We keep getting asked by technical colleges for a small line-following cart for their logistics training rooms: something that carries one tote round a taped track, stops at stations and takes orders from the lab's PC over its 433 MHz radio. I'd like us to build one, about 60 a year. It carries a 400 x 300 mm tote weighing up to 30 kg and runs 8 hours on a charge. The track is a closed loop, run one way: a 25 mm white line on a black strip, bends of 1 m radius or more, pale cross bars at the stations. Floors are dry and indoors, with up to 1 degree of slope and 1.5 mm steps at the mat joints. A 20 m lap may take two and a half minutes, stops not counted.

It has to fit a parking bay 850 mm long and 450 wide, with the tote resting no higher than 520 mm, and weigh under 50 kg so two people can lift it. Students will be all round it. It should stop for things ahead. If its front does touch a leg, drive power must go off without software having a say, and nothing hard may reach the leg before the cart stands still. They'll also drag full totes off over the side, smooth plastic bottoms on a smooth top, and it mustn't tip. Once stopped, one student should be able to push it clear by hand. The college technician has hex keys and a multimeter, and needs to get the cover off and fault-find with everything still live.

We're a small sheet-metal and machine shop, so keep it to work we can do or buy in cheaply. Aim for 1,800 dollars in parts per cart, and no more than 8,000 dollars of tooling altogether.

# The design

**1. What the training room asks of the cart**

Gross mass is 78 kg: 48 for the cart, 30 for the tote. Rolling (23 N), speeding up at 0.3 m/s² (23 N) and a 1 degree slope (13 N) ask about 60 N. Three cases matter more: a leg at the front, a tote dragged off the side, and a mat joint under one wheel.

**2. The leg sets the speed**

The lap needs 20 m / 150 s = 0.133 m/s. I choose 0.157 m/s, where the loaded cart carries ½ × 78 × 0.157² = 1 J. A touch uses 3 mm to switch, 3 mm that the cushion gives meanwhile, 8 mm in 50 ms of delay, then the skid of the braked wheels: about 26 mm in all at a tyre friction of 0.3, and about 28 down a 1 degree slope. The ballast described below takes about 1 mm off the skid, which I don't count. So the front gets 35 mm of soft stroke.

**3. Two driven wheels behind, two castors in front**

A steered wheel would need its own motor and linkage. Two driven wheels steer by their speed difference.

- Wheels on the gearheads are simplest, but a 75:1 gearhead on a 3,000 rpm motor turns a 125 mm wheel at 0.26 m/s. The stop then takes over 40 mm, and the gearhead shaft carries the cart. A 24 to 40 tooth belt brings the total to 125:1 and 24 rpm.
- Each 25 W motor gives 0.080 N m × 125 × 0.66 × 0.96 = 6.3 N m at the wheel. Driving asks 60 N × 0.0625 m / 2 = 1.9 N m; scrubbing the castors round from rest, about 3.3 N m (estimate).
- At 1.2 times rated current the gearhead gives 4.7 N m, of 6 allowed, and the belt pulls 4.73 / 0.0191 = about 248 N. When the brakes lock, the tyre's grip sets the load. The wheel carries 190 N, 30 of them from the ballast, and reaches the limit at a friction of 0.84: 0.84 × 190 N × 0.0625 m × 24 / 40 = 6 N m, not counting the weight that a stop throws forward onto the castors.
- The 12 mm axle runs in two 6001 bearings 34 mm apart. With 190 N on the wheel and the belt's pull, bending at the outer bearing is 190 × 49 + 248 × 20 = 14.3 N m, or 84 MPa. A tote dragged off the side can put some 350 N on one wheel at rest, and the ballast 59 more: 409 × 49 = 20 N m, or 118 MPa. Toughened 42CrMo4 yields at about 900 MPa and endures about 500 in rotating bending, so it suits both, even with the 84 tripled for press fit and keyway. That bearing sees about 409 × 83 / 34 = 1 kN at most, well inside its static rating of 2.4 kN.

**4. Mat joints against tipping**

Four rigid wheels would let a drive wheel lose the floor on a joint. A freely rocking castor beam cures that, but leaves the cart on a triangle, with only about 30 N m against tipping, or 39 with the ballast, until the beam meets its stop. So the beam rocks against two rubber buffers, 130 mm either side of its pivot: 2 × 116 N/mm × (130 mm)² = 3,921 N m a radian, or 68 N m a degree. A 1.5 mm step under a castor shifts about 65 N between the drive wheels, which carry some 115 N each when empty, 30 of them from the ballast.

With the castors swung inward, the worst way, the empty cart without ballast rights itself with 412 N × 0.138 m = 57 N m. A full tote on the deck's edge at a friction of 0.3 asks 294 × 0.052 + 0.3 × 294 × 0.455 = 55 N m; at 0.2, 42. At 0.3 that leaves almost no margin. So 6 kg of steel bar, 102 x 76 mm and 99 long, hangs under the chassis top between the braked drive wheels, where it doesn't lengthen the stop: 57 + 59 N × 0.16 m = 66 N m.

**5. Lead batteries, because they are cheap and heavy**

Two 12 V, 20 Ah lead batteries weigh 11.8 kg. A lithium pack would save about 7 kg, cost more, and cut the righting moment from 66 to some 56 N m, hardly above the 55 asked. The price aim and the tipping case agree. They hold 480 Wh; three quarters of that at a mean 45 W lasts 8 hours.

**6. A front that gives**

A switching edge sits on a rolled aluminium rail, 3 x 36 mm, in front of a polyurethane foam apron. The rail spreads a touch over the foam. At the corners the foam is 47 mm deep, and crushed by three quarters it gives the 35 mm; 37 mm of foam would give 28, and leave nothing in hand down a 1 degree slope. The base plate's front corners are cut back for this, and the apron's top slides under the cover's rim.

Sides and rear carry plain rubber profile on steel carriers. Beside each drive wheel the base plate is cut away, so a U of 4.76 mm steel backs the carrier there, 5.3 mm off the tyre's face.

**7. Seeing the line**

The sensor row sits 250 mm ahead of the axle. On a 1 m bend the line drifts 250² / 2,000 = 31 mm there; twelve reflex sensors at 12 mm pitch reach 66 mm each way. A 25 mm line always covers at least two. The hood hangs 9 mm above the floor and adjusts by 4 mm each way.

**8. Stopping without software**

Stop button and switching edge feed a safety relay, which drops two force-guided contactors in series. Drivers and brakes lose power together, and the spring-applied brakes close. A held button on the tail opens the brakes for pushing, and its second contact keeps the drivers off. Two ultrasonic sensors stop the cart for things ahead.

**9. The stack under the deck**

The chassis is an inverted channel of 3 mm steel, 224 mm wide, with its top at 135 mm. Batteries stand on it to 309 mm, the electronics plate lies at 350, and a welded frame of 19 mm tube carries the deck at 455.

**10. The cover**

Sheet metal would shut in the radio, hand-laid glass fibre takes too much labour, and an injection mould would swallow the tooling money. Rotation-moulded HDPE, 5 mm thick, needs only a thin cast aluminium tub and lid. It asks for round corners (38 mm upright), draft, and loose heights: the deck rests on rubber pads and the rim hangs 8 mm clear of the base plate.

**Making**

- Laser-cut steel, bent where needed: chassis, base plate, carriers, guards and brackets. Welded groups are powder-coated afterwards, small loose pieces zinc-plated.
- Laser-cut and bent 5052: end plates, side angles, battery tray and electronics plate, bolted on.
- Sawn tube, welded: deck frame. Sawn from bought profile or bar: rubber bumpers, pivot block and ballast, which is drilled, tapped and powder-coated.
- Turned: hubs, housings, axles, spacers and the stop collar.
- Moulded: cover, apron, and tyres cured onto their hubs. These are the only moulds.
- Printed: sensor hood and switch panel, with no tooling at 60 a year.
- Cut from rubber sheet: deck pads and battery pad. Etched in FR4: controller and line board.
- Bought: gearmotors with brakes, belts, pulleys, bearings, castors, buffers, batteries, drivers, relay, contactors, sensors, buttons and switching edge.

**Cables**

Power keeps mainly to the right, signals to the left and front, through grommets. The cover's leads meet in one 20-pole plug, with a 670 mm loop held by a clamp on the frame, so a pull never reaches the plug.

**Assembly and service**

1. Weld bracket and buffer seats to the chassis, coat it, press in the nuts.
2. Hang buffers and castor beam; add end plates and side angles.
3. Fit motors loosely, then the line sensor.
4. Swing each axle up into its slot with wheel and belt; tighten the belt by sliding the motor. Then hang the ballast between the axles, with four screws from above.
5. Screw on the base plate with its bumpers from below.
6. Fit batteries, deck frame and electronics. Set the buffers on a level floor until both drive wheels bear alike.
7. Plug in the cover, clamp its loop, lower it over six guides and drive two screws.

For service the cover stands upside down beside the cart, still plugged in, using 450 mm of the loop.

**Check against the brief**

- Bay 850 x 450 mm: met, 776 x 408.
- Tote height 520 mm: met, 455; the 400 x 300 tote lies between end walls 418 mm apart.
- Under 50 kg: 48 estimated, ballast included; to be weighed.
- 30 kg, 1 degree slope: met on torque, 1.9 of 6.3 N m.
- Lap: met on a plain loop, about 134 s with one full turn of 1 m bends, where the outer wheel sets the pace. A 20 m track of such bends alone would take some 148 s; that is to be tested.
- 1 m bends: the line stays under the sensor row, 31 of 66 mm; the steering is to be tested.
- 1.5 mm steps: to be tested; 115 − 65 = 50 N stays on the lighter drive wheel of the empty cart, where about 20 would without the ballast. A loaded start with both castors against a joint asks 386 N × 0.363 = 140 N more, close to what the tyres grip. With 23 N of rolling that needs a friction of 163 / 379 = 0.43; without the ballast it would be 0.51. If the tyres slip there, the castors need larger wheels.
- Eight hours: to be tested. The quarter left over shrinks as the batteries age, and about a tenth of the 20 Ah is lost from the start if they are rated over 20 hours, as is usual. They must be replaced once they give less than 360 Wh / 24 V = 15 Ah at the cart's mean 1.9 A.
- Stations and radio orders: not shown yet. The sensor row can see a cross bar and a 433 MHz modem is aboard, but the controller's program has still to be written and tried with the lab's PC.
- Stopping for things ahead: to be tested, above all with thin legs.
- Power off at a touch: met across the front, by hard wiring; the edge's mitred ends are to be tested. Sides and rear don't switch.
- Stop before anything hard: to be tested; 26 of 35 mm at the corners on a slippery level floor, and about 28 down a 1 degree slope.
- Tote over the side: to be tested. The cart rights itself with 66 N m, against 42 asked at a friction of 0.2 and 55 at 0.3. The pull is to be tested on a 1 degree side slope too. Totes with gripping bases must be lifted off.
- Pushing by hand: about 60 N estimated; to be tested.
- Live fault-finding with hex keys: met. Two M5 socket screws free the cover, which stays plugged in on 450 of its loop's 670 mm; the supply is 24 V, or 29 V on charge.
- 1,800 dollars in parts, 8,000 in tooling: not costed. Both need a priced parts list and quotes for the three moulds before release.

**Open points**

- Tipping: holds up release until the cart has stood the sideways pull.
- Stations and radio orders: hold up release until the controller's program has run with the lab's PC.
- Cost: holds up release until the parts are priced and the three moulds quoted.

design.py (build123d, millimetres) builds the pieces and their assembly, and ends with product, the parts list, where each made piece names the folder of its shop programs. Its other words: bodies: what moves as one, the first standing still; joins: how the copies of a body hold; joints: a tree, each at 0 in the pose drawn; holds_by: the pair that keeps a setting, or hand, or load; stops: copies that meet at the end of a range; couples: gears, screws, belts and cables; rolls: how it runs on the floor; cables: drawn only; order: each copy with the way it comes from, and how far; show: about six seconds of the product at work; along: threaded on before the wire is fixed; bends: pressed aside as the other moves; in_place: wound, tied or threaded where it sits; carries: the load of its use; yearly: how many are made in a year; spec: the ratings, loads, sizes and flows of such a product; drives: what moves each axis; tools: tool points with their payload. Part 1 of 4:

FILE: design.py
"""Line-following tote carrier: two braked, belt-driven wheels, two castors on a sprung beam, a one-piece shell and a soft apron. The nose points to -y, its left is +x."""

import math
from functools import cache

from build123d import *


X, Y, Z = Vector(1, 0, 0), Vector(0, 1, 0), Vector(0, 0, 1)
UP, DOWN = (Align.CENTER, Align.CENTER, Align.MIN), (Align.CENTER, Align.CENTER, Align.MAX)
SIDES = (1, -1)  # left, right
ENDS = (-1, 1)  # front, rear


def sin(degrees):
    return math.sin(math.radians(degrees))


def cos(degrees):
    return math.cos(math.radians(degrees))


def tan(degrees):
    return math.tan(math.radians(degrees))


# Stock sheet, bend radii and holes
THIN_T, ALU_T, SHEET_T, PLATE_T, BEAM_T = 1.9, 2.28, 3.04, 4.76, 7.94
THIN_R, ALU_R, SHEET_R, PLATE_R = 2, 2.5, 4, 5  # inside radii
CLEAR = {3: 3.4, 4: 4.5, 5: 5.5, 6: 6.6, 8: 9}  # ISO 273 medium
COARSE = {5: 5.8, 6: 7}  # ISO 273 coarse, in the welded frame
CLINCH = {3: (4.2, 6.3, 1.5), 4: (5.4, 7.9, 2), 5: (6.4, 8.7, 2), 6: (8.7, 11, 4)}  # self-clinching nuts: hole, body, height
WASHER = {3: (3.2, 7, 0.5), 4: (4.3, 9, 0.8), 5: (5.3, 10, 1)}  # ISO 7089: bore, outside, thickness
LARGE_WASHER, SPRING_WASHER = (5.3, 15, 1), (5.6, 9.2, 1.2)  # M5, ISO 7093 and DIN 127 B
NUT = {3: (5.5, 2.4, 4), 6: (10, 5.2, 7), 8: (13, 6.8, 9.2)}  # across flats, height, height with nylon insert
THIN_NUT = (10, 3)  # M6, ISO 4035: across flats, height
CSK_D = {3: 6.72, 5: 11.2}  # ISO 10642
GROMMET_HOLE, GROMMET_PLAY = 20, 0.1  # a rubber grommet wants its hole 0 to 0.2 over

# Bumpers and apron
BODY_W = 400
NOSE_Y, TAIL_Y, CORNER_R = -346, 332, 38
APRON_Y, APRON_R, APRON_TOP, APRON_EDGE_R, COVE_R = -434, 300, 65, 3, 6
APRON_CENTRE = APRON_Y + APRON_R
APRON_BACK = -306  # the apron is soft foam, and gives way between the edge's rail and this wall
COVE_RIDGE, COVE_GAP = 3, 1  # the blend is moulded on the apron, and ends clear of the shell
BUMPER_T, BUMPER_H, BUMPER_TOP, BUMPER_R, BUMPER_PROUD, EDGE_PROUD = 12, 36, 60, 4, 4, 6
BUMPER_WALL = 3
BUMPER_X, BUMPER_Y, BUMPER_ARC = BODY_W / 2 + BUMPER_PROUD, TAIL_Y + BUMPER_PROUD, APRON_R + EDGE_PROUD
BUMPER_Z, BUMPER_FOOT = BUMPER_TOP - BUMPER_H / 2, BUMPER_TOP - BUMPER_H
CARRIER_X, CARRIER_Y, BOW_R = BUMPER_X - BUMPER_T, BUMPER_Y - BUMPER_T, BUMPER_ARC - BUMPER_T
FOAM_R, EDGE_RAIL_ARC = BOW_R - SHEET_T, 80  # the switching edge sits on a rolled rail in front of the foam
MITRE_OUT = APRON_CENTRE - math.sqrt(BUMPER_ARC**2 - BUMPER_X**2)  # where side bumper and switching edge meet
MITRE_IN = APRON_CENTRE - math.sqrt(BOW_R**2 - CARRIER_X**2)
CARRIER_GAP, LEAD_GAP = 1, 24  # between the two carriers, at the rear and at the front
EDGE_LEAD_D, SLEEVE_HOLE, SLEEVE_L = 4, 10, 12

# Base plate
BASE_Z = 55
BASE_TOP, BASE_INSET = BASE_Z + SHEET_T, BODY_W / 2 - CARRIER_X
BASE_FRONT, CARRIER_H = NOSE_Y + BASE_INSET, BASE_Z - BUMPER_FOOT
BASE_TONGUE = 120  # half the width of its front; the corners are cut back to the carriers, out of the apron's stroke
WELL_Y, WELL_CASTOR_X, WELL_BELT_X = 274, 172, 152  # opening for chassis, castors and belts
GUARD_X, GUARD_SPAN = CARRIER_X - THIN_T, 136  # a guard's back lies on the carrier, and its legs stand before and behind the drive wheel
LEDGE_X, LEDGE_HALF = 130, 30  # ledges under the side angles and side guides
BASE_HOLE = 7  # M5 with large washers, to take up the chassis' bends

# Shell: its deck lies on the frame's pads; its rim hangs 8 over the base plate, round six guides, and lets the apron pass under it
RIM_Z, CREASE_Z, DECK_Z, FRONT_TOP_Z, REAR_TOP_Z = 66, 398, 455, 514, 480
DECK_FRONT, DECK_REAR = -218, 200
FRONT_LEAN, FRONT_SLOPE, REAR_SLOPE, RAMP = 2, 27, 32, 45
DRAFT, INNER_DRAFT = 0.5, 3  # on sides and tail, and on the back of the front wall
CREASE_R, CREST_R, EDGE_R, FOOT_R, RIM_R = 45, 11, 8, 3, 2
WALL = 5
CREASE_Y, TAIL_CREASE_Y = NOSE_Y + (CREASE_Z - RIM_Z) * tan(FRONT_LEAN), TAIL_Y - (CREASE_Z - RIM_Z) * tan(DRAFT)
MOUTH_X, MOUTH_Y, MOUTH_R = 184, 310, 6  # the opening below
GUIDE_W, GUIDE_H, GUIDE_STRAIGHT, GUIDE_TIP, GUIDE_TAB, GUIDE_PLAY, TAB_PLAY = 24, 46, 22, 8, 10, 1, 0.3
END_GUIDE_X, SIDE_GUIDE_Y = 156, 50
KEY_LUG, CLIP_LUG = (28, 36), (18, 44)  # in the mouth, on the right; turned round, the shell lands with its key lug on the left guide
SHELL_SCREW_X = 60  # two countersunk screws from above, just behind the front wall
RIVET_NUT_HOLE, RIVET_NUT_HEAD, RIVET_NUT_L, RIVET_NUT_NECK = 7, (10, 1), 12, 6.5
AIR_HOLES, AIR_D, AIR_PITCH, AIR_Z = 7, 8, 20, 496  # warm air and charging gas leave at the back of the front wall
SOUND_Y, SOUND_Z, SOUND_R = -35, 404, 13  # seven more such holes in the left side, beside the controller's buzzer

# Fittings of the shell
STOP_Z, STOP_HOLE = 470, 22.5  # IEC 60947-5-1, 22 mm
COLLAR_D, COLLAR_H, COLLAR_WELL, COLLAR_CREST = 74, 16, 44, 48
COLLAR_FLOOR, COLLAR_HOLE = 2, 30.5  # the button is fixed in the collar's floor, and its nut passes the shell
COLLAR_SCREW_X, COLLAR_SCREW_HOLE, COLLAR_PILOT = 28, 4, (2.7, 11)
STOP_RISE = 39
STOP_TRAVEL, STOP_THREAD, STOP_DEEP = 5, 13, 47
START_X, START_Z = -174, 467
START_HOLE, START_TRAVEL, START_DEEP = 19.5, 2.5, 37  # 19 mm panel button
START_BORE, START_RING, START_BEZEL = 14.7, 17.4, 2  # its ring lamp
RELEASE_X, RELEASE_Z = -120, 445  # the brake release, a 19 mm button on the tail's slope, under the thumb of a hand on the rear wall
SONAR_X, SONAR_Z, SONAR_D, SONAR_H = 144, 114, 34, 10
SONAR_HOLE, SONAR_DEEP = 30.5, 38  # M30 x 1.5
PANEL_Y, PANEL_Z, PANEL_L, PANEL_H, PANEL_T, PANEL_R = 0, 364, 96, 82, 3, 8
POCKET_L, POCKET_H, POCKET_R = 66, 50, 4
POCKET_DEEP, POCKET_WALL = 8, 2.5
WINDOW_L, WINDOW_H, WINDOW_R = 72, 56, 7
PANEL_SCREW_PITCH = (82, 68)
SWITCH_U, SWITCH_CUT, SWITCH_TILT, SWITCH_PIVOT = -9, (22, 28.7), 8, 1.1  # rocker switch 31 x 25
CHARGE_U, CHARGE_HOLE = 19, 16.4  # GX16
NUT_SEAT = 2  # panel nuts are drawn as on a panel of this thickness
BUNDLE_D, LOOP_Z, LOOP_R = 12, 90, 15  # the shell's leads hang in a loop of 670 between a clip on the shell and a clamp on the deck frame
LOOP_CLAMP_X, LOOP_ARCH, LOOP_RETURN_Z = -138, 32, 235  # the clamp's screw under the front cross bar, half the arch through it, and the bend under the plug
CLAMP_W, CLAMP_BAND, CLAMP_LINER, CLAMP_REACH, CLAMP_END = 12, 0.8, 1.5, 13.5, 19.5  # rubber-lined steel P-clip
CLAMP_EYE, CLAMP_LEGS = BUNDLE_D / 2 + CLAMP_LINER + CLAMP_BAND, 2 * CLAMP_BAND
LEAD_D = 4  # of the buttons, the charge socket and the ultrasonic sensors
STOP_CLIP_XZ, LIP_CLIP_XY, SONAR_CLIP_XY = (-164, 474), (0, -320), (-176, -276)  # screws of the clips that keep the leads at the walls
CLIP_BAND, CLIP_LEGS, CLIP_REACH = 1.2, 2.6, 8  # nylon P-clips; reach from the cable to the screw

# Chassis
CHASSIS_X, CHASSIS_Y, CHASSIS_Z, SKIRT_Z = 112, 270, 135, 24
WEB_Y = CHASSIS_Y - SHEET_T - SHEET_R - 2
TAB_X, TAB_TOP = 148, 126
TAB_SCREW_XZ = [(s * 135, z) for s in SIDES for z in (92, 115)]
END_FOOT, END_SLOT = 33, 2
BASE_SCREW_Y, BASE_SCREW_X = 292, (-125, 0, 125)
ANGLE_L, ANGLE_H, ANGLE_FOOT, ANGLE_SCREW_X = 50, 45, 44, 143  # side angles
ANGLE_YZ = [(e * 14, 90) for e in ENDS]
BALLAST, BALLAST_Y = (101.6, 99, 76.2), 211  # 6 kg of 4 x 3 inch steel bar, between the drive wheels
BALLAST_SCREW_PITCH, BALLAST_SCREW_Y, BALLAST_DRILL, BALLAST_THREAD = (70, 36), 230, (5, 18), 14  # M6, from above, behind the frame's foot

# Castors: as far out and forward as their swing allows
CASTOR_X, CASTOR_Y = 138, -228
CASTOR_D, CASTOR_W, CASTOR_H, CASTOR_TRAIL = 50, 20, 70, 23
CASTOR_PLATE, CASTOR_PITCH, CASTOR_HOLE, CASTOR_T = (60, 60), (48, 48), 6.2, 2
CASTOR_HUB, CASTOR_RACE, CASTOR_RACE_H, CASTOR_PIN, CASTOR_BOLT = 25, 40, 8, 8, 6
ARCH_HALF, ARCH_SWING = 40, 56  # the walls are cut away for the beam and the castors' swing

BEAM_L, BEAM_W, BEAM_WAIST, BEAM_FLARE, BEAM_ROCK = 340, 64, 50, (85, 100), 2
BEAM_TOP = CASTOR_H + BEAM_T
BLOCK, BLOCK_SCREW_PITCH = (44.45, 52, 22.225), (30, 28)
BUSH_BORE, BUSH_D, BUSH_L, BUSH_FLANGE = 12, 14, 12, (20, 1)  # ISO 3547-1
PIVOT_SLEEVE, PIVOT_END_PLAY = (11.95, 8.2), 1  # outside and bore; the bolt clamps the two sleeves, not the bushes
PIVOT_Z, PIVOT_SPAN = BEAM_TOP + BLOCK[2] / 2, BLOCK[1] + 2 * BUSH_FLANGE[1] + PIVOT_END_PLAY
PIVOT_DROP = CHASSIS_Z - SHEET_T - PIVOT_Z
PIVOT_BRACKET_L, PIVOT_LEG, PIVOT_LUG, PIVOT_LUG_R, PIVOT_HOLE, GROMMET_ROOM = 200, 18, (44, 14), 13, 8.1, 26
ARCH_TOP = PIVOT_Z + (BEAM_TOP - PIVOT_Z) / cos(BEAM_ROCK) + CHASSIS_X * tan(BEAM_ROCK)  # the beam's stop, which only a pothole reaches
BUFFER_X, BUFFER_D, BUFFER_TIP, BUFFER_H, BUFFER_PLATE, BUFFER_STUD = 130, 25, 21, 20, 2, 18  # M6, 116 N a mm
BUFFER_SQUEEZE, BUFFER_ADJUST = 2, 2  # each is set by two nuts, until both drive wheels bear alike on a level floor
BUFFER_Z = BEAM_TOP + BUFFER_H - BUFFER_SQUEEZE
SEAT, SEAT_TONGUE, SEAT_Z = (30, 40), 16, BUFFER_Z + BUFFER_ADJUST + THIN_NUT[1]  # the buffers' seats on the chassis walls

# Wheels and axles; places along the axle count from the chassis wall
AXLE_Y, TRACK = 190, 330
WHEEL_D, WHEEL_W, HUB_D, TYRE_R = 125, 30, 105, 4
AXLE_Z = WHEEL_D / 2
WHEEL_AT = (TRACK - WHEEL_W) / 2 - CHASSIS_X
DISH_D, DISH_IN, DISH_OUT, DISH_R = 88, 4, 5, 1.5
RIM_GROOVE, RIM_GROOVE_PITCH = (4, 1.5), 12
HUB_HOLES, HUB_HOLE_D, HUB_HOLE_PCD = 6, 18, 62
BEARING_BORE, BEARING_D, BEARING_W, BEARING_SPLIT = 12, 28, 8, 17.1  # 6001-2RS
HOUSING_D, HOUSING_L, FLANGE_D, FLANGE_T, FLANGE_PITCH = 36, 38, 75, 10, (53, 30)
DROPOUT_R = 15  # axle, wheel and belt swing down out of the wall as one unit
SPIGOT_PLAY, LIP_D, LIP_T = 0.3, 24, 2
CIRCLIP_D, CIRCLIP_T, CIRCLIP_SLOT = 29.4, 1.2, 1.3  # DIN 472 28 x 1.2
SPACER_L, SPACER_D, SPACER_BORE, OUTER_SPACER_D = 26, 16, 12.1, 27.8
OUTER_SPACER_L = SPACER_L - 0.2  # shorter, so that the end screw does not load the balls
OUTER_BEARING_AT = FLANGE_T - LIP_T - BEARING_W
INNER_BEARING_AT = OUTER_BEARING_AT - SPACER_L - BEARING_W
PULLEY_AT = 14  # the pulleys' inner flange
PULLEY_SPACER_L = PULLEY_AT - OUTER_BEARING_AT - BEARING_W
AXLE_COLLAR_T, AXLE_SEAT_D, AXLE_RELIEF = 3, 11.98, (11.4, 2)  # journals 12 k6, pulley and wheel on 12 f7
JOURNAL_END = OUTER_BEARING_AT + BEARING_W + 1
HUB_END = WHEEL_AT + WHEEL_W - DISH_OUT
AXLE_END = HUB_END - 0.5  # the end screw clamps the stack, not the axle
AXLE_THREAD, AXLE_DRILL, AXLE_TAP_DRILL, CENTRE_D = 12, 16, 4.2, 6  # M5
KEY_W, KEY_L, KEY_AT, KEY_DEEP, KEY_OVER = 4, 40, 37, 2.5, 1.8  # DIN 6885 A 4 x 4
END_WASHER_D, END_WASHER_T = 20, 2.5
LEAD_IN, RING_EDGE = 0.5, 0.3  # chamfers

# Belt drive, HTD 5M
BELT_PITCH, BELT_W, BELT_TEETH, MOTOR_TEETH, WHEEL_TEETH = 5, 15, 72, 24, 40
BELT_BACK, BELT_LAND, BELT_TOOTH_R, BELT_TOOTH_H = 1.17, 0.57, 1.4, 1.95
PULLEY_FACE, PULLEY_FLANGE, PULLEY_HUB_L, SET_SCREW_L = 17, 1.5, 8, 8
MOTOR_PULLEY, WHEEL_PULLEY = (42, 27), (70, 40)  # flange and hub
PULLEY_L = PULLEY_FACE + 2 * PULLEY_FLANGE + PULLEY_HUB_L
SET_SCREW_SEATS = [Location(Plane((0, 0, PULLEY_HUB_L / 2), z_dir=way)) for way in (X, Y)]
MOTOR_PITCH_R, WHEEL_PITCH_R = (n * BELT_PITCH / (2 * math.pi) for n in (MOTOR_TEETH, WHEEL_TEETH))
BELT_RUNS = BELT_PITCH * (BELT_TEETH - (MOTOR_TEETH + WHEEL_TEETH) / 2)
CENTRES = (BELT_RUNS + math.sqrt(BELT_RUNS**2 - 8 * (WHEEL_PITCH_R - MOTOR_PITCH_R) ** 2)) / 4
BELT_RISE = 8  # degrees
MOTOR_Y, MOTOR_Z = AXLE_Y - CENTRES * cos(BELT_RISE), AXLE_Z + CENTRES * sin(BELT_RISE)
MOTOR_SQUARE, GEARHEAD_L, MOTOR_L, MOTOR_PCD, MOTOR_PILOT, MOTOR_LEAD = 60, 42, 86, 70, 24, 74
BRAKE_D, BRAKE_L = 50, 22
SHAFT_D, SHAFT_L, SHAFT_KEY, SHAFT_KEY_AT, SHAFT_KEY_DEEP, SHAFT_KEY_OVER = 10, 32, (3, 22), 18, 1.8, 1.4  # DIN 6885 A 3 x 3
MOTOR_PLATE, MOTOR_PLATE_PITCH = (76, 102), (44, 82)
TENSION, SLACK = 3, 12  # the motor slides forward to tighten the belt, and back to free it
SLIDE_Y = MOTOR_Y + (SLACK - TENSION) / 2
GEAR_RATIO, GEAR_EFFICIENCY, BELT_EFFICIENCY, MOTOR_WATTS, MOTOR_RPM = 75, 0.66, 0.96, 25, 3000
OVERLOAD = 1.2  # the drivers' current limit, which keeps the belts under 260 N
RATIO = GEAR_RATIO * WHEEL_TEETH / MOTOR_TEETH
WHEEL_TORQUE = round(MOTOR_WATTS / (MOTOR_RPM * math.pi / 30) * RATIO * GEAR_EFFICIENCY * BELT_EFFICIENCY, 1)

# Line sensor
LINE_Y, LINE_COUNT, LINE_PITCH, LINE_ROW = AXLE_Y - 250, 12, 12, 9
LINE_BOARD, LINE_HOLE_PITCH, LINE_SOCKET = (170, 48), (158, 36), (36, -15)
LINE_MID = LINE_Y + LINE_ROW
PEG_PITCH, PEG_HOLE = 3.8, 2.5  # the snap pegs of a TCRT5000 sensor
BOARD_T, BOARD_HOLE, BOARD_R, STANDOFF_L, SOCKET_H = 1.6, 3.2, 4, 12, 7
HOOD_Z, HOOD_H, HOOD_WALL, HOOD_FLOOR, HOOD_BOSS, HOOD_WINDOW = 9, 11, 2, 1.6, 10, (9, 14)
BRACKET_Z = HOOD_Z + HOOD_H + BOARD_T + STANDOFF_L  # its upper face
BRACKET_W, BRACKET_TOP, BRACKET_WINDOW = 58, 62, (32, 16)
BRACKET_SCREW_Z, BRACKET_SCREW_PITCH, BRACKET_ADJUST = 50, 30, 4
BRACKET_X = CHASSIS_X - SHEET_T  # its thin legs spring to the walls as bent

# Batteries
BATTERY, BATTERY_Y, BATTERY_POST_X, LUG_T = (181, 77, 167), -15, 72, 0.8
POST_D, POST_H = 12, 2  # terminals
BOOT_BORE, BOOT_WALL, BOOT_H, BOOT_TAIL = 11.6, 1.5, 9, (6, 18)  # their covers, stretched over them
TRAY, TRAY_LIP, TRAY_SCREW_PITCH, PAD_T = (184, 157), 24, (140, 110), 4
BATTERY_Z = CHASSIS_Z + SHEET_T + PAD_T
BATTERY_TOP = BATTERY_Z + BATTERY[2]
STRAP_L, STRAP_W, STRAP_H, ROD_PITCH, ROD_L, ROD_Z = 206, 44, 18, 180, 195, 126

# Deck frame
TUBE, TUBE_WALL, TUBE_R = 19.05, 1.5, 2
POST_X, POST_Y, CROSS_BAR_L = 90, 170, 320
RAIL_X = 112  # clear of the terminal screws below
FOOT, FOOT_SCREW_PITCH = (212, 64), (120, 36)
DECK_PAD, PAD_HOLE, VENT_D = (310, 18), 10.5, 3
PAD_SQUEEZE = 0.5  # by the shell's screws and the load
FRAME_TOP = DECK_Z - WALL - PAD_T + PAD_SQUEEZE
POST_Z = CHASSIS_Z + PLATE_T
POST_L = FRAME_TOP - TUBE - POST_Z
RAIL_L = 2 * POST_Y - TUBE

# Electronics plate and what stands on it
SHELF_W, SHELF_L, SHELF_Z, SHELF_LIP = 284, 316, 350, 16
SHELF_TAB, SHELF_SCREW_Y = (16, 24), 144  # the plate lies on a tab at each post
DIN_X, DIN_Y, DIN_L, DIN_PITCH, DIN_HOLES = -60, -56, 190, 25, 8
DIN_W, DIN_H = 35, 7.5  # EN 60715
ROW_FRONT = 7.5 - SHELF_SCREW_Y  # the row of devices begins clear of the plate's screws
RAIL_WIDTHS = END_STOP_W, RELAY_W, FUSE_W, PLUS_W, MINUS_W, CONTACTOR_W, _, DIODE_W, _ = 8, 36, 18, 20, 26, 22.5, 22.5, 12, 8  # from the front
FRONT_STOP_Y, RELAY_Y, FUSE_Y, PLUS_Y, MINUS_Y, K1_Y, K2_Y, DIODE_Y, REAR_STOP_Y = (ROW_FRONT + sum(RAIL_WIDTHS[:k]) + w / 2 for k, w in enumerate(RAIL_WIDTHS))
MODULE_L, BLOCK_L, DIODE_L, PORT_H = 86, 56, 45, 14  # DIN 43880 housings, terminal blocks, diode block, wire entries
DIODE_PORTS, RELAY_PORTS, FUSE_PORTS, PLUS_PORTS, MINUS_PORTS = (-3, 3), (-14, -7, 0, 7, 14), (-5.5, 0, 5.5), (-6, 0, 6), (-9, -3, 3, 9)
COIL, LEFT_POLE, BRAKE_POLE, RIGHT_POLE = CONTACTOR_PORTS = (-8.1, -2.7, 2.7, 8.1)
CONTROLLER, CONTROLLER_XY, CONTROLLER_HOLE_PITCH = (100, 120), (82, -72), (90, 110)
CONTROLLER_Z = SHELF_Z - ALU_T + STANDOFF_L
CONTROLLER_SOCKETS = {"supply": (-42, 24), "safety": (-42, -28), "line": (-18, -53), "shell": (18, -53), "right": (-18, 53), "left": (18, 53), "radio": (43, 24)}
DRIVER, DRIVER_X, DRIVER_Y, DRIVER_SCREW_PITCH, DRIVER_FOOT, DRIVER_PORT_H = (96, 60, 26), (42, -62), 85, 86, 3, 16
DRIVER_PORTS = {"plus": -26, "minus": -16, "control": 16, "motor": 10}
RADIO, RADIO_XY, RADIO_SCREW_PITCH = (30, 52, 16), (120, 70), 64
PLUG_XY, PLUG, PLUG_SCREW_PITCH, PLUG_FLANGE, PLUG_DEEP = (-127, -108), (11, 44), 56, 3, 30
PLUG_PITCH, PLUG_ROWS = 4.2, 10
FUSE_BOX, FUSE_BOX_XY, FUSE_BOX_PITCH = (30, 40, 26), (-126, BATTERY_Y - BATTERY[1] / 2), 28  # it hangs beside the plus terminal
FUSE_WAYS = {"main": (-2, -8), "charge": (2, -18)}  # its outlets, across and down
SHELF_GROMMETS = {"left": (52, 136), "right": (-52, 136), "front": (14, -136), "battery": (-124, -10)}
CHASSIS_GROMMETS = {"left": (CHASSIS_X - MOTOR_LEAD, MOTOR_Y), "right": (MOTOR_LEAD - CHASSIS_X, MOTOR_Y), "front": (36, -119), "edge": (72, CASTOR_Y)}


def grid(pitch, centre=(0, 0)):
    """The four corners of a rectangular hole pattern."""
    return [(centre[0] + a * pitch[0] / 2, centre[1] + b * pitch[1] / 2) for a in SIDES for b in ENDS]


def square(pcd, centre=(0, 0)):
    """Four holes on the diagonals of a pitch circle."""
    return grid((pcd * cos(45), pcd * sin(45)), centre)


# Hole patterns that two pieces share
HOUSING_YZ = grid(FLANGE_PITCH, (AXLE_Y, AXLE_Z))
MOTOR_PLATE_YZ = grid(MOTOR_PLATE_PITCH, (SLIDE_Y, MOTOR_Z))
BRACKET_YZ = [(LINE_MID + e * BRACKET_SCREW_PITCH / 2, BRACKET_SCREW_Z) for e in ENDS]
CASTOR_XY = [p for s in SIDES for p in grid(CASTOR_PITCH, (s * CASTOR_X, CASTOR_Y))]
BLOCK_XY = grid(BLOCK_SCREW_PITCH, (0, CASTOR_Y))
FOOT_XY = [p for e in ENDS for p in grid(FOOT_SCREW_PITCH, (0, e * POST_Y))]
TRAY_XY = grid(TRAY_SCREW_PITCH, (0, BATTERY_Y))
ROD_XY = [(0, BATTERY_Y + e * ROD_PITCH / 2) for e in ENDS]
BALLAST_XY = grid(BALLAST_SCREW_PITCH, (0, BALLAST_SCREW_Y))
BASE_XY = [(x, e * BASE_SCREW_Y) for e in ENDS for x in BASE_SCREW_X] + [(s * ANGLE_SCREW_X, 0) for s in SIDES]
SHELL_SCREW_XY = [(s * SHELL_SCREW_X, -POST_Y) for s in SIDES]
BUFFER_XY = [(s * BUFFER_X, CASTOR_Y) for s in SIDES]
SHELF_SCREW_XY = grid((2 * POST_X, 2 * SHELF_SCREW_Y))
LINE_XY = grid(LINE_HOLE_PITCH, (0, LINE_MID))
LINE_SOCKET_XY = (LINE_SOCKET[0], LINE_MID - LINE_SOCKET[1])  # the line board hangs face down
CONTROLLER_HOLES = grid(CONTROLLER_HOLE_PITCH, CONTROLLER_XY)
SHELF_M4_XY = [(DIN_X, DIN_Y + e * DIN_PITCH * (DIN_HOLES - 1) / 2) for e in ENDS] + [(x + s * DRIVER_SCREW_PITCH / 2, DRIVER_Y) for x in DRIVER_X for s in SIDES]
SHELF_M3_XY = [(x, y + e * pitch / 2) for (x, y), pitch in ((RADIO_XY, RADIO_SCREW_PITCH), (PLUG_XY, PLUG_SCREW_PITCH)) for e in ENDS]
FUSE_BOX_SCREWS = [(FUSE_BOX_XY[0], FUSE_BOX_XY[1] + e * FUSE_BOX_PITCH / 2) for e in ENDS]

# Seats of the fittings: z points out of the shell
STOP_SEAT = Location((0, CREASE_Y + (STOP_Z - CREASE_Z) * tan(FRONT_SLOPE), STOP_Z), (90 - FRONT_SLOPE, 0, 0))
START_SEAT = Location((START_X, DECK_REAR + (START_Z - DECK_Z) * tan(RAMP), START_Z), (90 - RAMP, 0, 0))
RELEASE_SEAT = Location((RELEASE_X, TAIL_CREASE_Y - (RELEASE_Z - CREASE_Z) * tan(REAR_SLOPE), RELEASE_Z), (REAR_SLOPE - 90, 0, 0))
SONAR_SEATS = [Location((s * SONAR_X, NOSE_Y + (SONAR_Z - RIM_Z) * tan(FRONT_LEAN), SONAR_Z), (90 - FRONT_LEAN, 0, 0)) for s in SIDES]
PANEL_SEAT = Location(Plane(((PANEL_Z - RIM_Z) * tan(DRAFT) - BODY_W / 2, PANEL_Y, PANEL_Z), x_dir=-Y, z_dir=(-cos(DRAFT), 0, sin(DRAFT))))
COLLAR_SCREW_SEATS = [STOP_SEAT * Pos(s * COLLAR_SCREW_X, 0) for s in SIDES]
WALL_BACK = Location((0, DECK_FRONT, DECK_Z), (INNER_DRAFT - 90, 0, 0))  # the back of the front wall; y points down
AIR_SEATS = [WALL_BACK * Pos((k - (AIR_HOLES - 1) / 2) * AIR_PITCH, DECK_Z - AIR_Z) for k in range(AIR_HOLES)]
SOUND_SEAT = Location(Plane((BODY_W / 2 - (SOUND_Z - RIM_Z) * tan(DRAFT), SOUND_Y, SOUND_Z), x_dir=Y, z_dir=(cos(DRAFT), 0, sin(DRAFT))))
SOUND_SEATS = [SOUND_SEAT, *[SOUND_SEAT * place for place in PolarLocations(SOUND_R, 6)]]
CLIP_SEATS = [WALL_BACK * Location((STOP_CLIP_XZ[0], DECK_Z - STOP_CLIP_XZ[1]), -90),  # x points from the screw to the lead
              Location((*LIP_CLIP_XY, RIM_Z), (180, 0, 90)), Location((*SONAR_CLIP_XY, RIM_Z), (180, 0, 180))]
SHELL_HOLES = [(COLLAR_HOLE, [STOP_SEAT]), (SONAR_HOLE, SONAR_SEATS), (START_HOLE, [START_SEAT, RELEASE_SEAT]), (AIR_D, AIR_SEATS + SOUND_SEATS), (COLLAR_SCREW_HOLE, COLLAR_SCREW_SEATS),
               (CLEAR[3], [PANEL_SEAT * Pos(u, v) for u, v in grid(PANEL_SCREW_PITCH)])]
SHELL_COUNTERSINKS = [(3, CLIP_SEATS), (5, [Pos(x, y, DECK_Z) for x, y in SHELL_SCREW_XY])]

# Seats of the shell's guides: x points outward, from the edge that the shell slides on
GUIDE_SEATS = [Location((s * END_GUIDE_X, e * (MOUTH_Y - GUIDE_PLAY), BASE_TOP), (0, 0, e * 90)) for e in ENDS for s in SIDES]
GUIDE_SEATS += [Location((s * (MOUTH_X - GUIDE_PLAY), SIDE_GUIDE_Y, BASE_TOP), (0, 0, 90 - s * 90)) for s in SIDES]


def folded(points, thickness, radius):
    """The section of a bent sheet, from the corners of its middle line."""
    with BuildSketch() as section:
        with BuildLine():
            FilletPolyline(*points, radius=radius + thickness / 2)
        trace(line_width=thickness)
    return section.sketch


def channel(width, depth, thickness, radius):
    """The section of a bent U, by its outside sizes: its back lies on the x axis, and a negative depth hangs down."""
    half, back = (width - thickness) / 2, math.copysign(thickness / 2, depth)
    return folded([(-half, depth), (-half, back), (half, back), (half, depth)], thickness, radius)


# ---------------------------------------------------------------- Shell and its fittings


@cache
def shell_form(inset=0):
    """The outside of the shell as a solid; with an inset, the room in it."""
    rise, far = 170, 600
    with BuildPart() as form:
        with BuildSketch(Plane.YZ) as side:
            Polygon((NOSE_Y, RIM_Z), (TAIL_Y, RIM_Z), (TAIL_CREASE_Y, CREASE_Z), (TAIL_CREASE_Y - rise * tan(REAR_SLOPE), CREASE_Z + rise),
                    (CREASE_Y + rise * tan(FRONT_SLOPE), CREASE_Z + rise), (CREASE_Y, CREASE_Z), align=None)
            if inset:
                offset(amount=-inset, kind=Kind.INTERSECTION)
            fillet(side.vertices().sort_by(Axis.Y)[2:4], CREASE_R - inset)
        extrude(amount=BODY_W, both=True)
        for s in SIDES:
            split(bisect_by=Plane((s * (BODY_W / 2 - inset), 0, RIM_Z), z_dir=(-s * cos(DRAFT), 0, -sin(DRAFT))))
        fillet(form.edges().filter_by(lambda e: e.bounding_box().size.Z > 1), CORNER_R - inset)
        with BuildSketch(Plane.YZ) as sky:  # all above the deck and the two end walls
            Polygon((-far, FRONT_TOP_Z), (DECK_FRONT - (FRONT_TOP_Z - DECK_Z) * tan(INNER_DRAFT), FRONT_TOP_Z), (DECK_FRONT, DECK_Z), (DECK_REAR, DECK_Z),
                    (DECK_REAR + (REAR_TOP_Z - DECK_Z) * tan(RAMP), REAR_TOP_Z), (far, REAR_TOP_Z), (far, far), (-far, far), align=None)
            if inset:
                offset(amount=inset, kind=Kind.INTERSECTION)
            fillet(sky.vertices().filter_by(lambda v: abs(v.X) < TAIL_Y).sort_by(Axis.Y)[2:], CREST_R - inset)
            fillet(sky.vertices().group_by(Axis.Y)[0], FOOT_R + max(inset, 0))
        extrude(amount=BODY_W, both=True, mode=Mode.SUBTRACT)
        top = [e for f in form.faces() if f.bounding_box().min.Z > DECK_Z - inset - 0.1 for e in f.edges()]
        fillet([e for e in top if sum(e.is_same(other) for other in top) == 1], EDGE_R - inset)
        fillet(form.faces().sort_by(Axis.Z)[0].edges(), RIM_R)
    return form.part


def shell_mouth():
    """The opening in the shell's floor; it leaves a rim with a key lug and a lug for a cable clip."""
    with BuildSketch() as mouth:
        Rectangle(2 * MOUTH_X, 2 * MOUTH_Y)
        with Locations((-MOUTH_X, -SIDE_GUIDE_Y)):
            Rectangle(*KEY_LUG, align=(Align.MIN, Align.CENTER), mode=Mode.SUBTRACT)
        with Locations((-MOUTH_X, -MOUTH_Y)):
            Rectangle(*CLIP_LUG, align=Align.MIN, mode=Mode.SUBTRACT)
        fillet(mouth.vertices(), MOUTH_R)
    return mouth.sketch


def make_shell():
    with BuildPart() as shell:
        add(shell_form())
        add(shell_form(WALL), mode=Mode.SUBTRACT)
        extrude(Plane.XY.offset(RIM_Z) * shell_mouth(), amount=WALL, mode=Mode.SUBTRACT)
        for d, seats in SHELL_HOLES:
            with Locations(*seats):
                Hole(d / 2, WALL + 1)
        for d, seats in SHELL_COUNTERSINKS:
            with Locations(*seats):
                CounterSinkHole(CLEAR[d] / 2, CSK_D[d] / 2, WALL + 1, 90)
        with BuildSketch(Plane(PANEL_SEAT)):
            RectangleRounded(WINDOW_L, WINDOW_H, WINDOW_R)
        extrude(amount=-WALL - 1, mode=Mode.SUBTRACT)
    return shell.part


def make_stop_collar():
    with BuildPart() as collar:
        with BuildSketch(Plane.XZ):
            with BuildLine():
                crest, foot = (COLLAR_CREST / 2, COLLAR_H), (COLLAR_D / 2, COLLAR_FLOOR)
                Polyline(foot, (COLLAR_D / 2, 0), (STOP_HOLE / 2, 0), (STOP_HOLE / 2, COLLAR_FLOOR), (COLLAR_WELL / 2, COLLAR_FLOOR), (COLLAR_WELL / 2, COLLAR_H), crest)
                RadiusArc(crest, foot, COLLAR_H)
            make_face()
        revolve(axis=Axis.Z)
        with GridLocations(2 * COLLAR_SCREW_X, 0, 2, 1):
            Hole(COLLAR_PILOT[0] / 2, COLLAR_PILOT[1])
    return collar.part


def make_side_panel():
    with BuildPart() as panel:
        with BuildSketch():
            RectangleRounded(PANEL_L, PANEL_H, PANEL_R)
        extrude(amount=PANEL_T)
        fillet(panel.edges().group_by(Axis.Z)[-1], 1.5)
        with BuildSketch():
            RectangleRounded(POCKET_L + 2 * POCKET_WALL, POCKET_H + 2 * POCKET_WALL, POCKET_R + POCKET_WALL)
        extrude(amount=-POCKET_DEEP - POCKET_WALL)
        chamfer(panel.edges().group_by(Axis.Z)[0], 1)
        with BuildSketch(Plane.XY.offset(-POCKET_DEEP)):
            RectangleRounded(POCKET_L, POCKET_H, POCKET_R)
        extrude(amount=POCKET_DEEP + PANEL_T, mode=Mode.SUBTRACT)
        fillet(panel.faces().sort_by(Axis.Z)[-1].inner_wires()[0].edges(), 1.5)
        with BuildSketch(Plane.XY.offset(-POCKET_DEEP)):
            with Locations((SWITCH_U, 0)):
                Rectangle(*SWITCH_CUT)
            with Locations((CHARGE_U, 0)):
                Circle(CHARGE_HOLE / 2)
        extrude(amount=-POCKET_WALL, mode=Mode.SUBTRACT)
        with Locations(*[(u, v, PANEL_T) for u, v in grid(PANEL_SCREW_PITCH)]):
            CounterSinkHole(CLEAR[3] / 2, CSK_D[3] / 2, counter_sink_angle=90)
    return panel.part


def make_stop_body():
    with BuildPart() as body:
        Cylinder(14.75, 11, align=UP)
        fillet(body.edges().group_by(Axis.Z)[-1], 1.2)
        Cylinder(11, STOP_THREAD, align=DOWN)
        with Locations((0, 0, 11)):
            Hole(9.15, STOP_TRAVEL + 1)  # the head's stem slides here
    return body.part


def make_stop_head():
    with BuildPart() as head:
        with Locations((0, 0, STOP_RISE)):
            Cylinder(20, 19, align=DOWN)
        fillet(head.edges().group_by(Axis.Z)[-1], 9.5)
        fillet(head.edges().group_by(Axis.Z)[0], 1.5)
        with Locations((0, 0, 10)):
            Cylinder(9, 12, align=UP)
    return head.part


def make_stop_nut():
    with BuildPart() as nut:
        with BuildSketch(Plane.XY.offset(-NUT_SEAT)):
            Circle(14.5)
            with PolarLocations(14.5, 12):
                Circle(1.5, mode=Mode.SUBTRACT)
            Circle(11, mode=Mode.SUBTRACT)
        extrude(amount=-6)
    return nut.part


def make_stop_contacts():
    with BuildPart() as contacts:
        with BuildSketch(Plane.XY.offset(-STOP_THREAD)):
            RectangleRounded(29.5, 29.5, 2)
        extrude(amount=-6)
        with Locations((0, 0, -STOP_DEEP)), GridLocations(10, 0, 2, 1):
            Box(9.7, 38, STOP_DEEP - STOP_THREAD - 6, align=UP)
        with Locations((0, 0, -STOP_DEEP)), GridLocations(10, 28, 2, 2):
            Cylinder(3.2, 1, align=UP, mode=Mode.SUBTRACT)  # terminal screws
        with Locations((0, 0, 8 - STOP_DEEP)), GridLocations(10, 38, 2, 2):
            Box(4.5, 12, 4.5, mode=Mode.SUBTRACT)  # wire entries
    return contacts.part


def make_start_body():
    with BuildPart() as body:
        Cylinder(11, START_BEZEL, align=UP)
        chamfer(body.edges().sort_by(Axis.Z)[-1], 0.8)
        Cylinder(START_RING / 2, START_BEZEL, align=UP, mode=Mode.SUBTRACT)
        Cylinder(9.5, 16, align=DOWN)
        Cylinder(8.5, START_DEEP - 7, align=DOWN)
        with Locations((0, 0, -START_DEEP)), GridLocations(4.75, 6, 3, 2):
            Box(0.5, 2.8, 7, align=UP)  # solder tabs
        with Locations((0, 0, -0.6 - START_TRAVEL)):
            Cylinder(START_BORE / 2, 9, align=UP, mode=Mode.SUBTRACT)
    return body.part


def make_start_ring():
    return make_washer(START_BORE, START_RING, START_BEZEL)


def make_start_button():
    with BuildPart() as button:
        with Locations((0, 0, -0.5)):
            Cylinder(7.25, 2.8, align=UP)
        fillet(button.edges().sort_by(Axis.Z)[-1], 0.25)
    return button.part


def panel_nut(d, flats, start, height):
    with BuildPart() as nut:
        with BuildSketch(Plane.XY.offset(start)):
            RegularPolygon(flats / 2, 6, major_radius=False)
            Circle(d / 2 + 0.04, mode=Mode.SUBTRACT)
        extrude(amount=height)
    return nut.part


def make_start_nut():
    return panel_nut(19, 22, -NUT_SEAT, -3)


def make_release_body():
    """The start button's pattern, without a lamp."""
    with BuildPart() as body:
        add(make_start_body())
        add(make_start_ring())
    return body.part


def make_switch_housing():
    with BuildPart() as housing:
        with BuildSketch():
            RectangleRounded(31, 25, 1)
        extrude(amount=2.2)
        Box(28.2, 21.7, 17, align=DOWN)
        with BuildSketch(Plane.XZ):  # snap wedges
            Polygon((14.05, -1), (14.05, -11), (14.8, -3.4), align=None)
            mirror(about=Plane.YZ)
        extrude(amount=4.8, both=True)
        with Locations((0, 0, -5.6)):
            Box(26.2, 20.3, 31, align=UP, mode=Mode.SUBTRACT)
        with Locations((0, 0, SWITCH_PIVOT)):
            Cylinder(0.65, 21.2, rotation=(90, 0, 0), mode=Mode.SUBTRACT)
        with Locations((5, 0, -17)), GridLocations(10, 11, 2, 2):
            Box(0.8, 6.3, 9, align=DOWN)  # push-on tabs
    return housing.part


def make_switch_rocker():
    """It is drawn off."""
    r, hollow = 12.95, 1.4
    with BuildPart() as rocker:
        with BuildSketch(Plane.XZ * Location((0, SWITCH_PIVOT), SWITCH_TILT)):
            Circle(r)
            Polygon((0, hollow), (-r, hollow + r * tan(SWITCH_TILT)), (-r, -2), (r, -2), (r, hollow + r * tan(SWITCH_TILT)), align=None, mode=Mode.INTERSECT)
        extrude(amount=10, both=True)
        with Locations((0, 0, SWITCH_PIVOT)):
            Cylinder(0.6, 21.1, rotation=(90, 0, 0))
    return rocker.part


def make_charge_socket():
    with BuildPart() as socket:
        Cylinder(8, 11.5, align=UP)
        chamfer(socket.edges().sort_by(Axis.Z)[-1], 0.4)
        Cylinder(9.5, 2.5, align=DOWN)
        Cylinder(8, 7.5, align=DOWN)
        Hole(6.6)
        with Locations((0, 6.6, 0)):
            Box(2.2, 1.2, 12, align=UP, mode=Mode.SUBTRACT)  # for the plug's key
    return socket.part


def make_charge_insert():
    """The live contacts lie 3 under its face, behind holes that only the charger's pins pass."""
    with BuildPart() as insert:
        with Locations((0, 0, 1)):
            Cylinder(6.6, 8.5, align=DOWN)
        Cylinder(5.8, 11, align=UP)
        with PolarLocations(3.8, 3, start_angle=150):
            Hole(1.05)
        with Locations((0, 0, 8)), PolarLocations(3.8, 3, start_angle=150):
            Cylinder(1.35, 16, align=DOWN, mode=Mode.SUBTRACT)
    return insert.part


def make_charge_contacts():
    with BuildPart() as contacts:
        with Locations((0, 0, -12)), PolarLocations(3.8, 3, start_angle=150):
            Cylinder(1.35, 20, align=UP)
            Cylinder(0.64, 4, align=UP, mode=Mode.SUBTRACT)  # solder cups
        with PolarLocations(3.8, 3, start_angle=150):
            Cylinder(1, 8, align=UP, mode=Mode.SUBTRACT)
    return contacts.part


def make_charge_nut():
    return panel_nut(16, 18, NUT_SEAT, 2)


def make_sonar():
    with BuildPart() as sonar:
        Cylinder(SONAR_D / 2, SONAR_H, align=UP)
        fillet(sonar.edges().sort_by(Axis.Z)[-1], 2.5)
        with Locations((0, 0, SONAR_H)):
            Hole(10, 1.5)  # transducer
        Cylinder(15, SONAR_DEEP - 6, align=DOWN)
        Cylinder(5, SONAR_DEEP, align=DOWN)  # cable outlet
    return sonar.part


def make_rivet_nut():
    """It is drawn as sold; setting folds its neck into a bulge behind the wall."""
    with BuildPart() as nut:
        Cylinder(RIVET_NUT_HEAD[0] / 2, RIVET_NUT_HEAD[1], align=UP)
        Cylinder(3.45, RIVET_NUT_L, align=DOWN)
        chamfer(nut.edges().sort_by(Axis.Z)[0], 0.4)
        Hole(2.5)
        with Locations((0, 0, -RIVET_NUT_NECK)):
            Cylinder(2.8, RIVET_NUT_L, align=UP, mode=Mode.SUBTRACT)  # the neck that folds
    return nut.part


# ---------------------------------------------------------------- Base plate and bumpers


def both_sides(left):
    """The corners of an outline that is alike on either side, from those of its left half, front to rear."""
    return [*left, *[(-x, y) for x, y in left[::-1]]]


def make_base_plate():
    with BuildPart() as plate:
        with BuildSketch() as flat:
            Polygon(*both_sides([(BASE_TONGUE, BASE_FRONT), (CARRIER_X, APRON_BACK), (CARRIER_X, CARRIER_Y)]), align=None)
            fillet(flat.vertices(), THIN_R + THIN_T)
        extrude(amount=SHEET_T)
        with BuildSketch() as well:
            guard, before, behind = GUARD_X - PLATE_T, AXLE_Y - GUARD_SPAN / 2, AXLE_Y + GUARD_SPAN / 2
            Polygon(*both_sides([(WELL_CASTOR_X, -WELL_Y), (WELL_CASTOR_X, LEDGE_X - WELL_CASTOR_X - LEDGE_HALF), (LEDGE_X, -LEDGE_HALF), (LEDGE_X, LEDGE_HALF),
                                 (WELL_BELT_X, WELL_BELT_X - LEDGE_X + LEDGE_HALF), (WELL_BELT_X, before), (guard, before), (guard, behind), (WELL_BELT_X, behind), (WELL_BELT_X, WELL_Y)]), align=None)
            fillet(well.vertices(), PLATE_R)
            with Locations(*BASE_XY):
                Circle(BASE_HOLE / 2)
            with Locations(*[seat * Pos(-GUIDE_W / 2, 0, -BASE_TOP) for seat in GUIDE_SEATS]):
                Rectangle(GUIDE_TAB + TAB_PLAY, SHEET_T + TAB_PLAY)
        extrude(amount=SHEET_T, mode=Mode.SUBTRACT)
    return plate.part


def make_shell_guide():
    """It stands with its tab in the base plate; its slope leads the shell's mouth home from 16 off."""
    with BuildPart() as guide:
        with BuildSketch(Plane.XZ) as flat:
            Polygon((-GUIDE_W, 0), (0, 0), (0, GUIDE_STRAIGHT), (GUIDE_TIP - GUIDE_W, GUIDE_H), (-GUIDE_W, GUIDE_H), align=None)
            fillet(flat.vertices().filter_by(lambda v: v.Y > 1), BOARD_R)
            with Locations((-GUIDE_W / 2, 0)):
                Rectangle(GUIDE_TAB, SHEET_T, align=(Align.CENTER, Align.MAX))
        extrude(amount=SHEET_T / 2, both=True)
    return guide.part


def make_bumper_carrier():
    """One side, half of the rear and half of the wall behind the apron; turned over, it is the other."""
    side, front, rear = CARRIER_X - THIN_T / 2, APRON_BACK + THIN_T / 2, CARRIER_Y - THIN_T / 2
    with BuildPart() as carrier:
        extrude(folded([(LEAD_GAP / 2, front), (side, front), (side, rear), (CARRIER_GAP / 2, rear)], THIN_T, THIN_R), amount=CARRIER_H / 2, both=True)
    return carrier.part


def make_wheel_guard():
    """A U round the drive wheel, with its back on y = 0: with the carrier it bears 5 kN of a knock from the side, and stays 5 off the tyre."""
    with BuildPart() as guard:
        extrude(channel(GUARD_SPAN + 2 * PLATE_T, GUARD_X - WELL_BELT_X, PLATE_T, PLATE_R), amount=CARRIER_H / 2, both=True)
    return guard.part


def bow(radius, half_width, back):
    """The apron's plan: an arc in front, straight at the sides and the back."""
    with BuildSketch() as plan:
        with Locations((0, APRON_CENTRE)):
            Circle(radius)
        with Locations((0, back)):
            Rectangle(2 * half_width, radius, align=(Align.CENTER, Align.MAX), mode=Mode.INTERSECT)
    return plan.sketch


def nose(gap):
    """The shell's plan at its rim, with a gap all round."""
    with BuildSketch() as plan:
        with Locations((0, (NOSE_Y + TAIL_Y) / 2)):
            RectangleRounded(BODY_W + 2 * gap, TAIL_Y - NOSE_Y + 2 * gap, CORNER_R + gap)
    return plan.sketch

def make_apron():
    """A cushion of self-skinning foam behind the edge's rail. Its top slides under the shell's rim, so that only the thin blend is crushed there: the stroke is 35 at the corners, and more in the middle."""
    with BuildPart() as above:  # what the top and its blend leave free
        extrude(Plane.XY.offset(APRON_TOP) * nose(APRON_R), amount=2 * COVE_R)
        extrude(Plane.XY.offset(APRON_TOP) * nose(COVE_GAP + COVE_RIDGE), amount=2 * COVE_R, mode=Mode.SUBTRACT)
        fillet(above.faces().sort_by(Axis.Z)[0].inner_wires()[0].edges(), COVE_R)
    with BuildPart() as apron:
        extrude(Plane.XY.offset(BUMPER_TOP) * bow(APRON_R, BODY_W / 2, BASE_FRONT), amount=APRON_TOP + COVE_R - BUMPER_TOP)
        add(above.part, mode=Mode.SUBTRACT)
        fillet(apron.edges().filter_by(Plane.XY).filter_by_position(Axis.Z, APRON_TOP - 0.1, APRON_TOP + 0.1).sort_by(Axis.Y)[0], APRON_EDGE_R)
        extrude(Plane.XY.offset(BASE_Z) * bow(FOAM_R, CARRIER_X, BASE_FRONT), amount=BUMPER_TOP - BASE_Z)
        extrude(Plane.XY.offset(BASE_Z) * nose(COVE_GAP), amount=BUMPER_H, mode=Mode.SUBTRACT)
        extrude(Plane.XY.offset(BUMPER_FOOT) * bow(FOAM_R, CARRIER_X, APRON_BACK), amount=CARRIER_H)
        for width, back in ((SLEEVE_HOLE, APRON_CENTRE - BOW_R + SLEEVE_L), (EDGE_LEAD_D, APRON_BACK)):  # the edge's lead is pressed in from below
            with BuildSketch(Plane.XZ.offset(-back)):
                SlotCenterPoint((0, BUMPER_FOOT), (0, BUMPER_Z), width)
            extrude(amount=BOW_R, mode=Mode.SUBTRACT)
    return apron.part


def make_edge_rail():
    """A rolled strip that backs the switching edge from corner to corner, and spreads a push over the foam."""
    with BuildPart() as rail:
        with BuildSketch(Plane.XZ.rotated((0, 0, -90 - EDGE_RAIL_ARC / 2))):
            with Locations((FOAM_R, 0)):
                Rectangle(SHEET_T, BUMPER_H, align=(Align.MIN, Align.CENTER))
        revolve(axis=Axis.Z, revolution_arc=EDGE_RAIL_ARC)
        with Locations(Location((0, -BOW_R, 0), (90, 0, 0))):
            Hole(SLEEVE_HOLE / 2, 2 * SHEET_T)
    return rail.part


def bumper_section():
    """The hollow rubber profile; its back lies on x = 0."""
    with BuildSketch() as section:
        Rectangle(BUMPER_T, BUMPER_H, align=(Align.MIN, Align.CENTER))
        fillet(section.vertices().group_by(Axis.X)[-1], BUMPER_R)
        with Locations((BUMPER_T / 2, 0)):
            RectangleRounded(BUMPER_T - 2 * BUMPER_WALL, BUMPER_H - 2 * BUMPER_WALL, BUMPER_WALL / 2, mode=Mode.SUBTRACT)
    return section.sketch


def bumper_length(back, face):
    """A length of the profile along y, mitred: back and face are where it starts and ends on either side."""
    with BuildPart() as strip:
        extrude(Plane.XZ * bumper_section(), amount=2 * BODY_W, both=True)
        with BuildSketch():
            Polygon((0, back[0]), (BUMPER_T, face[0]), (BUMPER_T, face[1]), (0, back[1]), align=None)
        extrude(amount=BUMPER_H, both=True, mode=Mode.INTERSECT)
    return strip.part


def make_side_bumper():
    return bumper_length((MITRE_IN, CARRIER_Y), (MITRE_OUT, BUMPER_Y))


def make_rear_bumper():
    return bumper_length((-CARRIER_X, CARRIER_X), (-BUMPER_X, BUMPER_X))


def make_switching_edge():
    with BuildPart() as edge:
        revolve(Plane.XZ * Pos(BOW_R, 0) * bumper_section(), axis=Axis.Z, revolution_arc=-180)
        inner, outer = Vector(CARRIER_X, MITRE_IN - APRON_CENTRE), Vector(BUMPER_X, MITRE_OUT - APRON_CENTRE)
        for s in SIDES:
            split(bisect_by=Plane((s * inner.X, inner.Y, 0), z_dir=(s * (outer.Y - inner.Y), inner.X - outer.X, 0)))
        with BuildSketch(Plane.XZ.offset(BOW_R + 1)):  # the lead's moulded sleeve
            Circle(SLEEVE_HOLE / 2 - 0.2)
        extrude(amount=-SLEEVE_L)
    return edge.part


# ---------------------------------------------------------------- Chassis


def make_chassis():
    wall_x = CHASSIS_X - SHEET_T / 2
    with BuildPart() as chassis:
        extrude(Plane.XZ * Pos(0, CHASSIS_Z) * channel(2 * CHASSIS_X, SKIRT_Z - CHASSIS_Z, SHEET_T, SHEET_R), amount=WEB_Y, both=True)
        with BuildSketch(Plane.YZ) as arch:
            rear, foot = CASTOR_Y + ARCH_HALF, CASTOR_Y + ARCH_SWING
            Polygon((-CHASSIS_Y, 0), (foot, 0), (foot, ARCH_TOP + rear - foot), (rear, ARCH_TOP), (-CHASSIS_Y, ARCH_TOP), align=None)
            fillet(arch.vertices().filter_by(lambda v: v.Y > SKIRT_Z + 1 and v.X > -WEB_Y), MOUTH_R)
        extrude(amount=CHASSIS_X, both=True, mode=Mode.SUBTRACT)
        with BuildSketch(Plane.YZ) as dropout:
            with Locations((AXLE_Y, AXLE_Z)):
                Circle((HOUSING_D + SPIGOT_PLAY) / 2)
                Rectangle(HOUSING_D + SPIGOT_PLAY, AXLE_Z, align=(Align.CENTER, Align.MAX))
            with Locations((AXLE_Y, SKIRT_Z)):
                Rectangle(FLANGE_D, SKIRT_Z, align=(Align.CENTER, Align.MAX))
            fillet(dropout.vertices().group_by(Axis.Y)[1].sort_by(Axis.X)[1:3], DROPOUT_R)
        extrude(amount=CHASSIS_X, both=True, mode=Mode.SUBTRACT)
        with BuildSketch(Plane.YZ):  # seats of the drives, the line sensor and the buffers
            with Locations(*HOUSING_YZ):
                Circle(CLEAR[6] / 2)
            with Locations((SLIDE_Y, MOTOR_Z)):
                RectangleRounded(MOTOR_SQUARE + TENSION + SLACK + 2, MOTOR_SQUARE + 2, MOUTH_R)
            with Locations(*MOTOR_PLATE_YZ, *ANGLE_YZ):
                Circle(CLINCH[5][0] / 2)
            with Locations(*BRACKET_YZ):
                SlotCenterToCenter(2 * BRACKET_ADJUST, CLEAR[4], rotation=90)
            with Locations((CASTOR_Y, SEAT_Z + PLATE_T / 2)):
                Rectangle(SEAT_TONGUE + TAB_PLAY, PLATE_T + TAB_PLAY)
        extrude(amount=CHASSIS_X, both=True, mode=Mode.SUBTRACT)
        for s in SIDES:  # corner tabs
            for e in ENDS:
                tab_y = e * (CHASSIS_Y - SHEET_T / 2)
                extrude(Plane.XY.offset(ARCH_TOP) * folded([(s * wall_x, e * WEB_Y), (s * wall_x, tab_y), (s * TAB_X, tab_y)], SHEET_T, SHEET_R), amount=TAB_TOP - ARCH_TOP, dir=Z)
        with BuildSketch(Plane.XZ):
            with Locations(*TAB_SCREW_XZ):
                Circle(CLINCH[5][0] / 2)
        extrude(amount=CHASSIS_Y, both=True, mode=Mode.SUBTRACT)
        with BuildSketch(Plane.XY.offset(CHASSIS_Z)):
            with Locations(*FOOT_XY, *ROD_XY):
                Circle(CLINCH[6][0] / 2)
            with Locations(*TRAY_XY):
                Circle(CLINCH[5][0] / 2)
            with Locations(*BALLAST_XY):
                Circle(CLEAR[6] / 2)
            with Locations(*CHASSIS_GROMMETS.values()):
                Circle(GROMMET_HOLE / 2)
        extrude(amount=-SHEET_T, mode=Mode.SUBTRACT)
    return chassis.part


def make_end_plate():
    with BuildPart() as plate:
        upright, foot = CHASSIS_Y + SHEET_T / 2, BASE_TOP + SHEET_T / 2
        extrude(Plane.YZ * folded([(upright, CHASSIS_Z), (upright, foot), (CHASSIS_Y + END_FOOT, foot)], SHEET_T, SHEET_R), amount=TAB_X, both=True)
        fillet(plate.edges().filter_by(Axis.Y).group_by(Axis.Z)[-1], MOUTH_R)
        fillet(plate.edges().filter_by(Axis.Z).group_by(Axis.Y)[-1], MOUTH_R)
        with BuildSketch(Plane.XZ):
            with Locations(*TAB_SCREW_XZ):
                SlotCenterToCenter(END_SLOT, CLEAR[5])
        extrude(amount=-CHASSIS_Y - SHEET_T, mode=Mode.SUBTRACT)
        with Locations(*[(x, BASE_SCREW_Y, BASE_TOP + SHEET_T) for x in BASE_SCREW_X]):
            Hole(CLINCH[5][0] / 2)
    return plate.part


def make_side_angle():
    with BuildPart() as angle:
        upright, foot = CHASSIS_X + SHEET_T / 2, BASE_TOP + SHEET_T / 2
        extrude(Plane.XZ * folded([(upright, BASE_TOP + ANGLE_H), (upright, foot), (CHASSIS_X + ANGLE_FOOT, foot)], SHEET_T, SHEET_R), amount=ANGLE_L / 2, both=True)
        fillet(angle.edges().filter_by(Axis.X).group_by(Axis.Z)[-1], MOUTH_R)
        fillet(angle.edges().filter_by(Axis.Z).group_by(Axis.X)[-1], MOUTH_R)
        with BuildSketch(Plane.YZ.offset(CHASSIS_X)):
            with Locations(*ANGLE_YZ):
                Circle(CLEAR[5] / 2)
        extrude(amount=SHEET_T, mode=Mode.SUBTRACT)
        with Locations((ANGLE_SCREW_X, 0, BASE_TOP + SHEET_T)):
            Hole(CLINCH[5][0] / 2)
    return angle.part


def make_pivot_bracket():
    """It hangs from z = 0; a lug of each leg reaches down to the pivot."""
    with BuildPart() as bracket:
        extrude(Plane.YZ * channel(PIVOT_SPAN + 2 * SHEET_T, -PIVOT_DROP - PIVOT_LUG_R, SHEET_T, SHEET_R), amount=PIVOT_BRACKET_L / 2, both=True)
        with BuildSketch(Plane.XZ) as leg:
            half = [(PIVOT_BRACKET_L / 2, 0), (PIVOT_BRACKET_L / 2, -PIVOT_LEG), (PIVOT_LUG[0], -PIVOT_LEG), (PIVOT_LUG[1], -PIVOT_DROP - PIVOT_LUG_R)]
            Polygon(*[(-x, z) for x, z in half], *half[::-1], align=None)
            fillet(leg.vertices().filter_by(lambda v: v.Y < -1), MOUTH_R)
            with Locations((0, -PIVOT_DROP)):
                Circle(PIVOT_HOLE / 2, mode=Mode.SUBTRACT)
        extrude(amount=PIVOT_SPAN, both=True, mode=Mode.INTERSECT)
        with Locations((CHASSIS_GROMMETS["edge"][0], 0)):
            Hole(GROMMET_ROOM / 2)  # round the grommet of the switching edge's lead
    return bracket.part


def make_castor_beam():
    with BuildPart() as beam:
        with BuildSketch() as flat:
            quarter = [(BEAM_FLARE[0], BEAM_WAIST / 2), (BEAM_FLARE[1], BEAM_W / 2), (BEAM_L / 2, BEAM_W / 2)]
            half = [(x, -y) for x, y in quarter] + quarter[::-1]
            Polygon(*half, *[(-x, -y) for x, y in half], align=None)
            fillet(flat.vertices(), MOUTH_R)
        extrude(amount=BEAM_T)
        with GridLocations(2 * CASTOR_X, 0, 2, 1), Locations(*grid(CASTOR_PITCH)):
            Hole(6 / 2)  # M6
        with Locations(*grid(BLOCK_SCREW_PITCH)):
            Hole(6 / 2)  # M6
    return beam.part
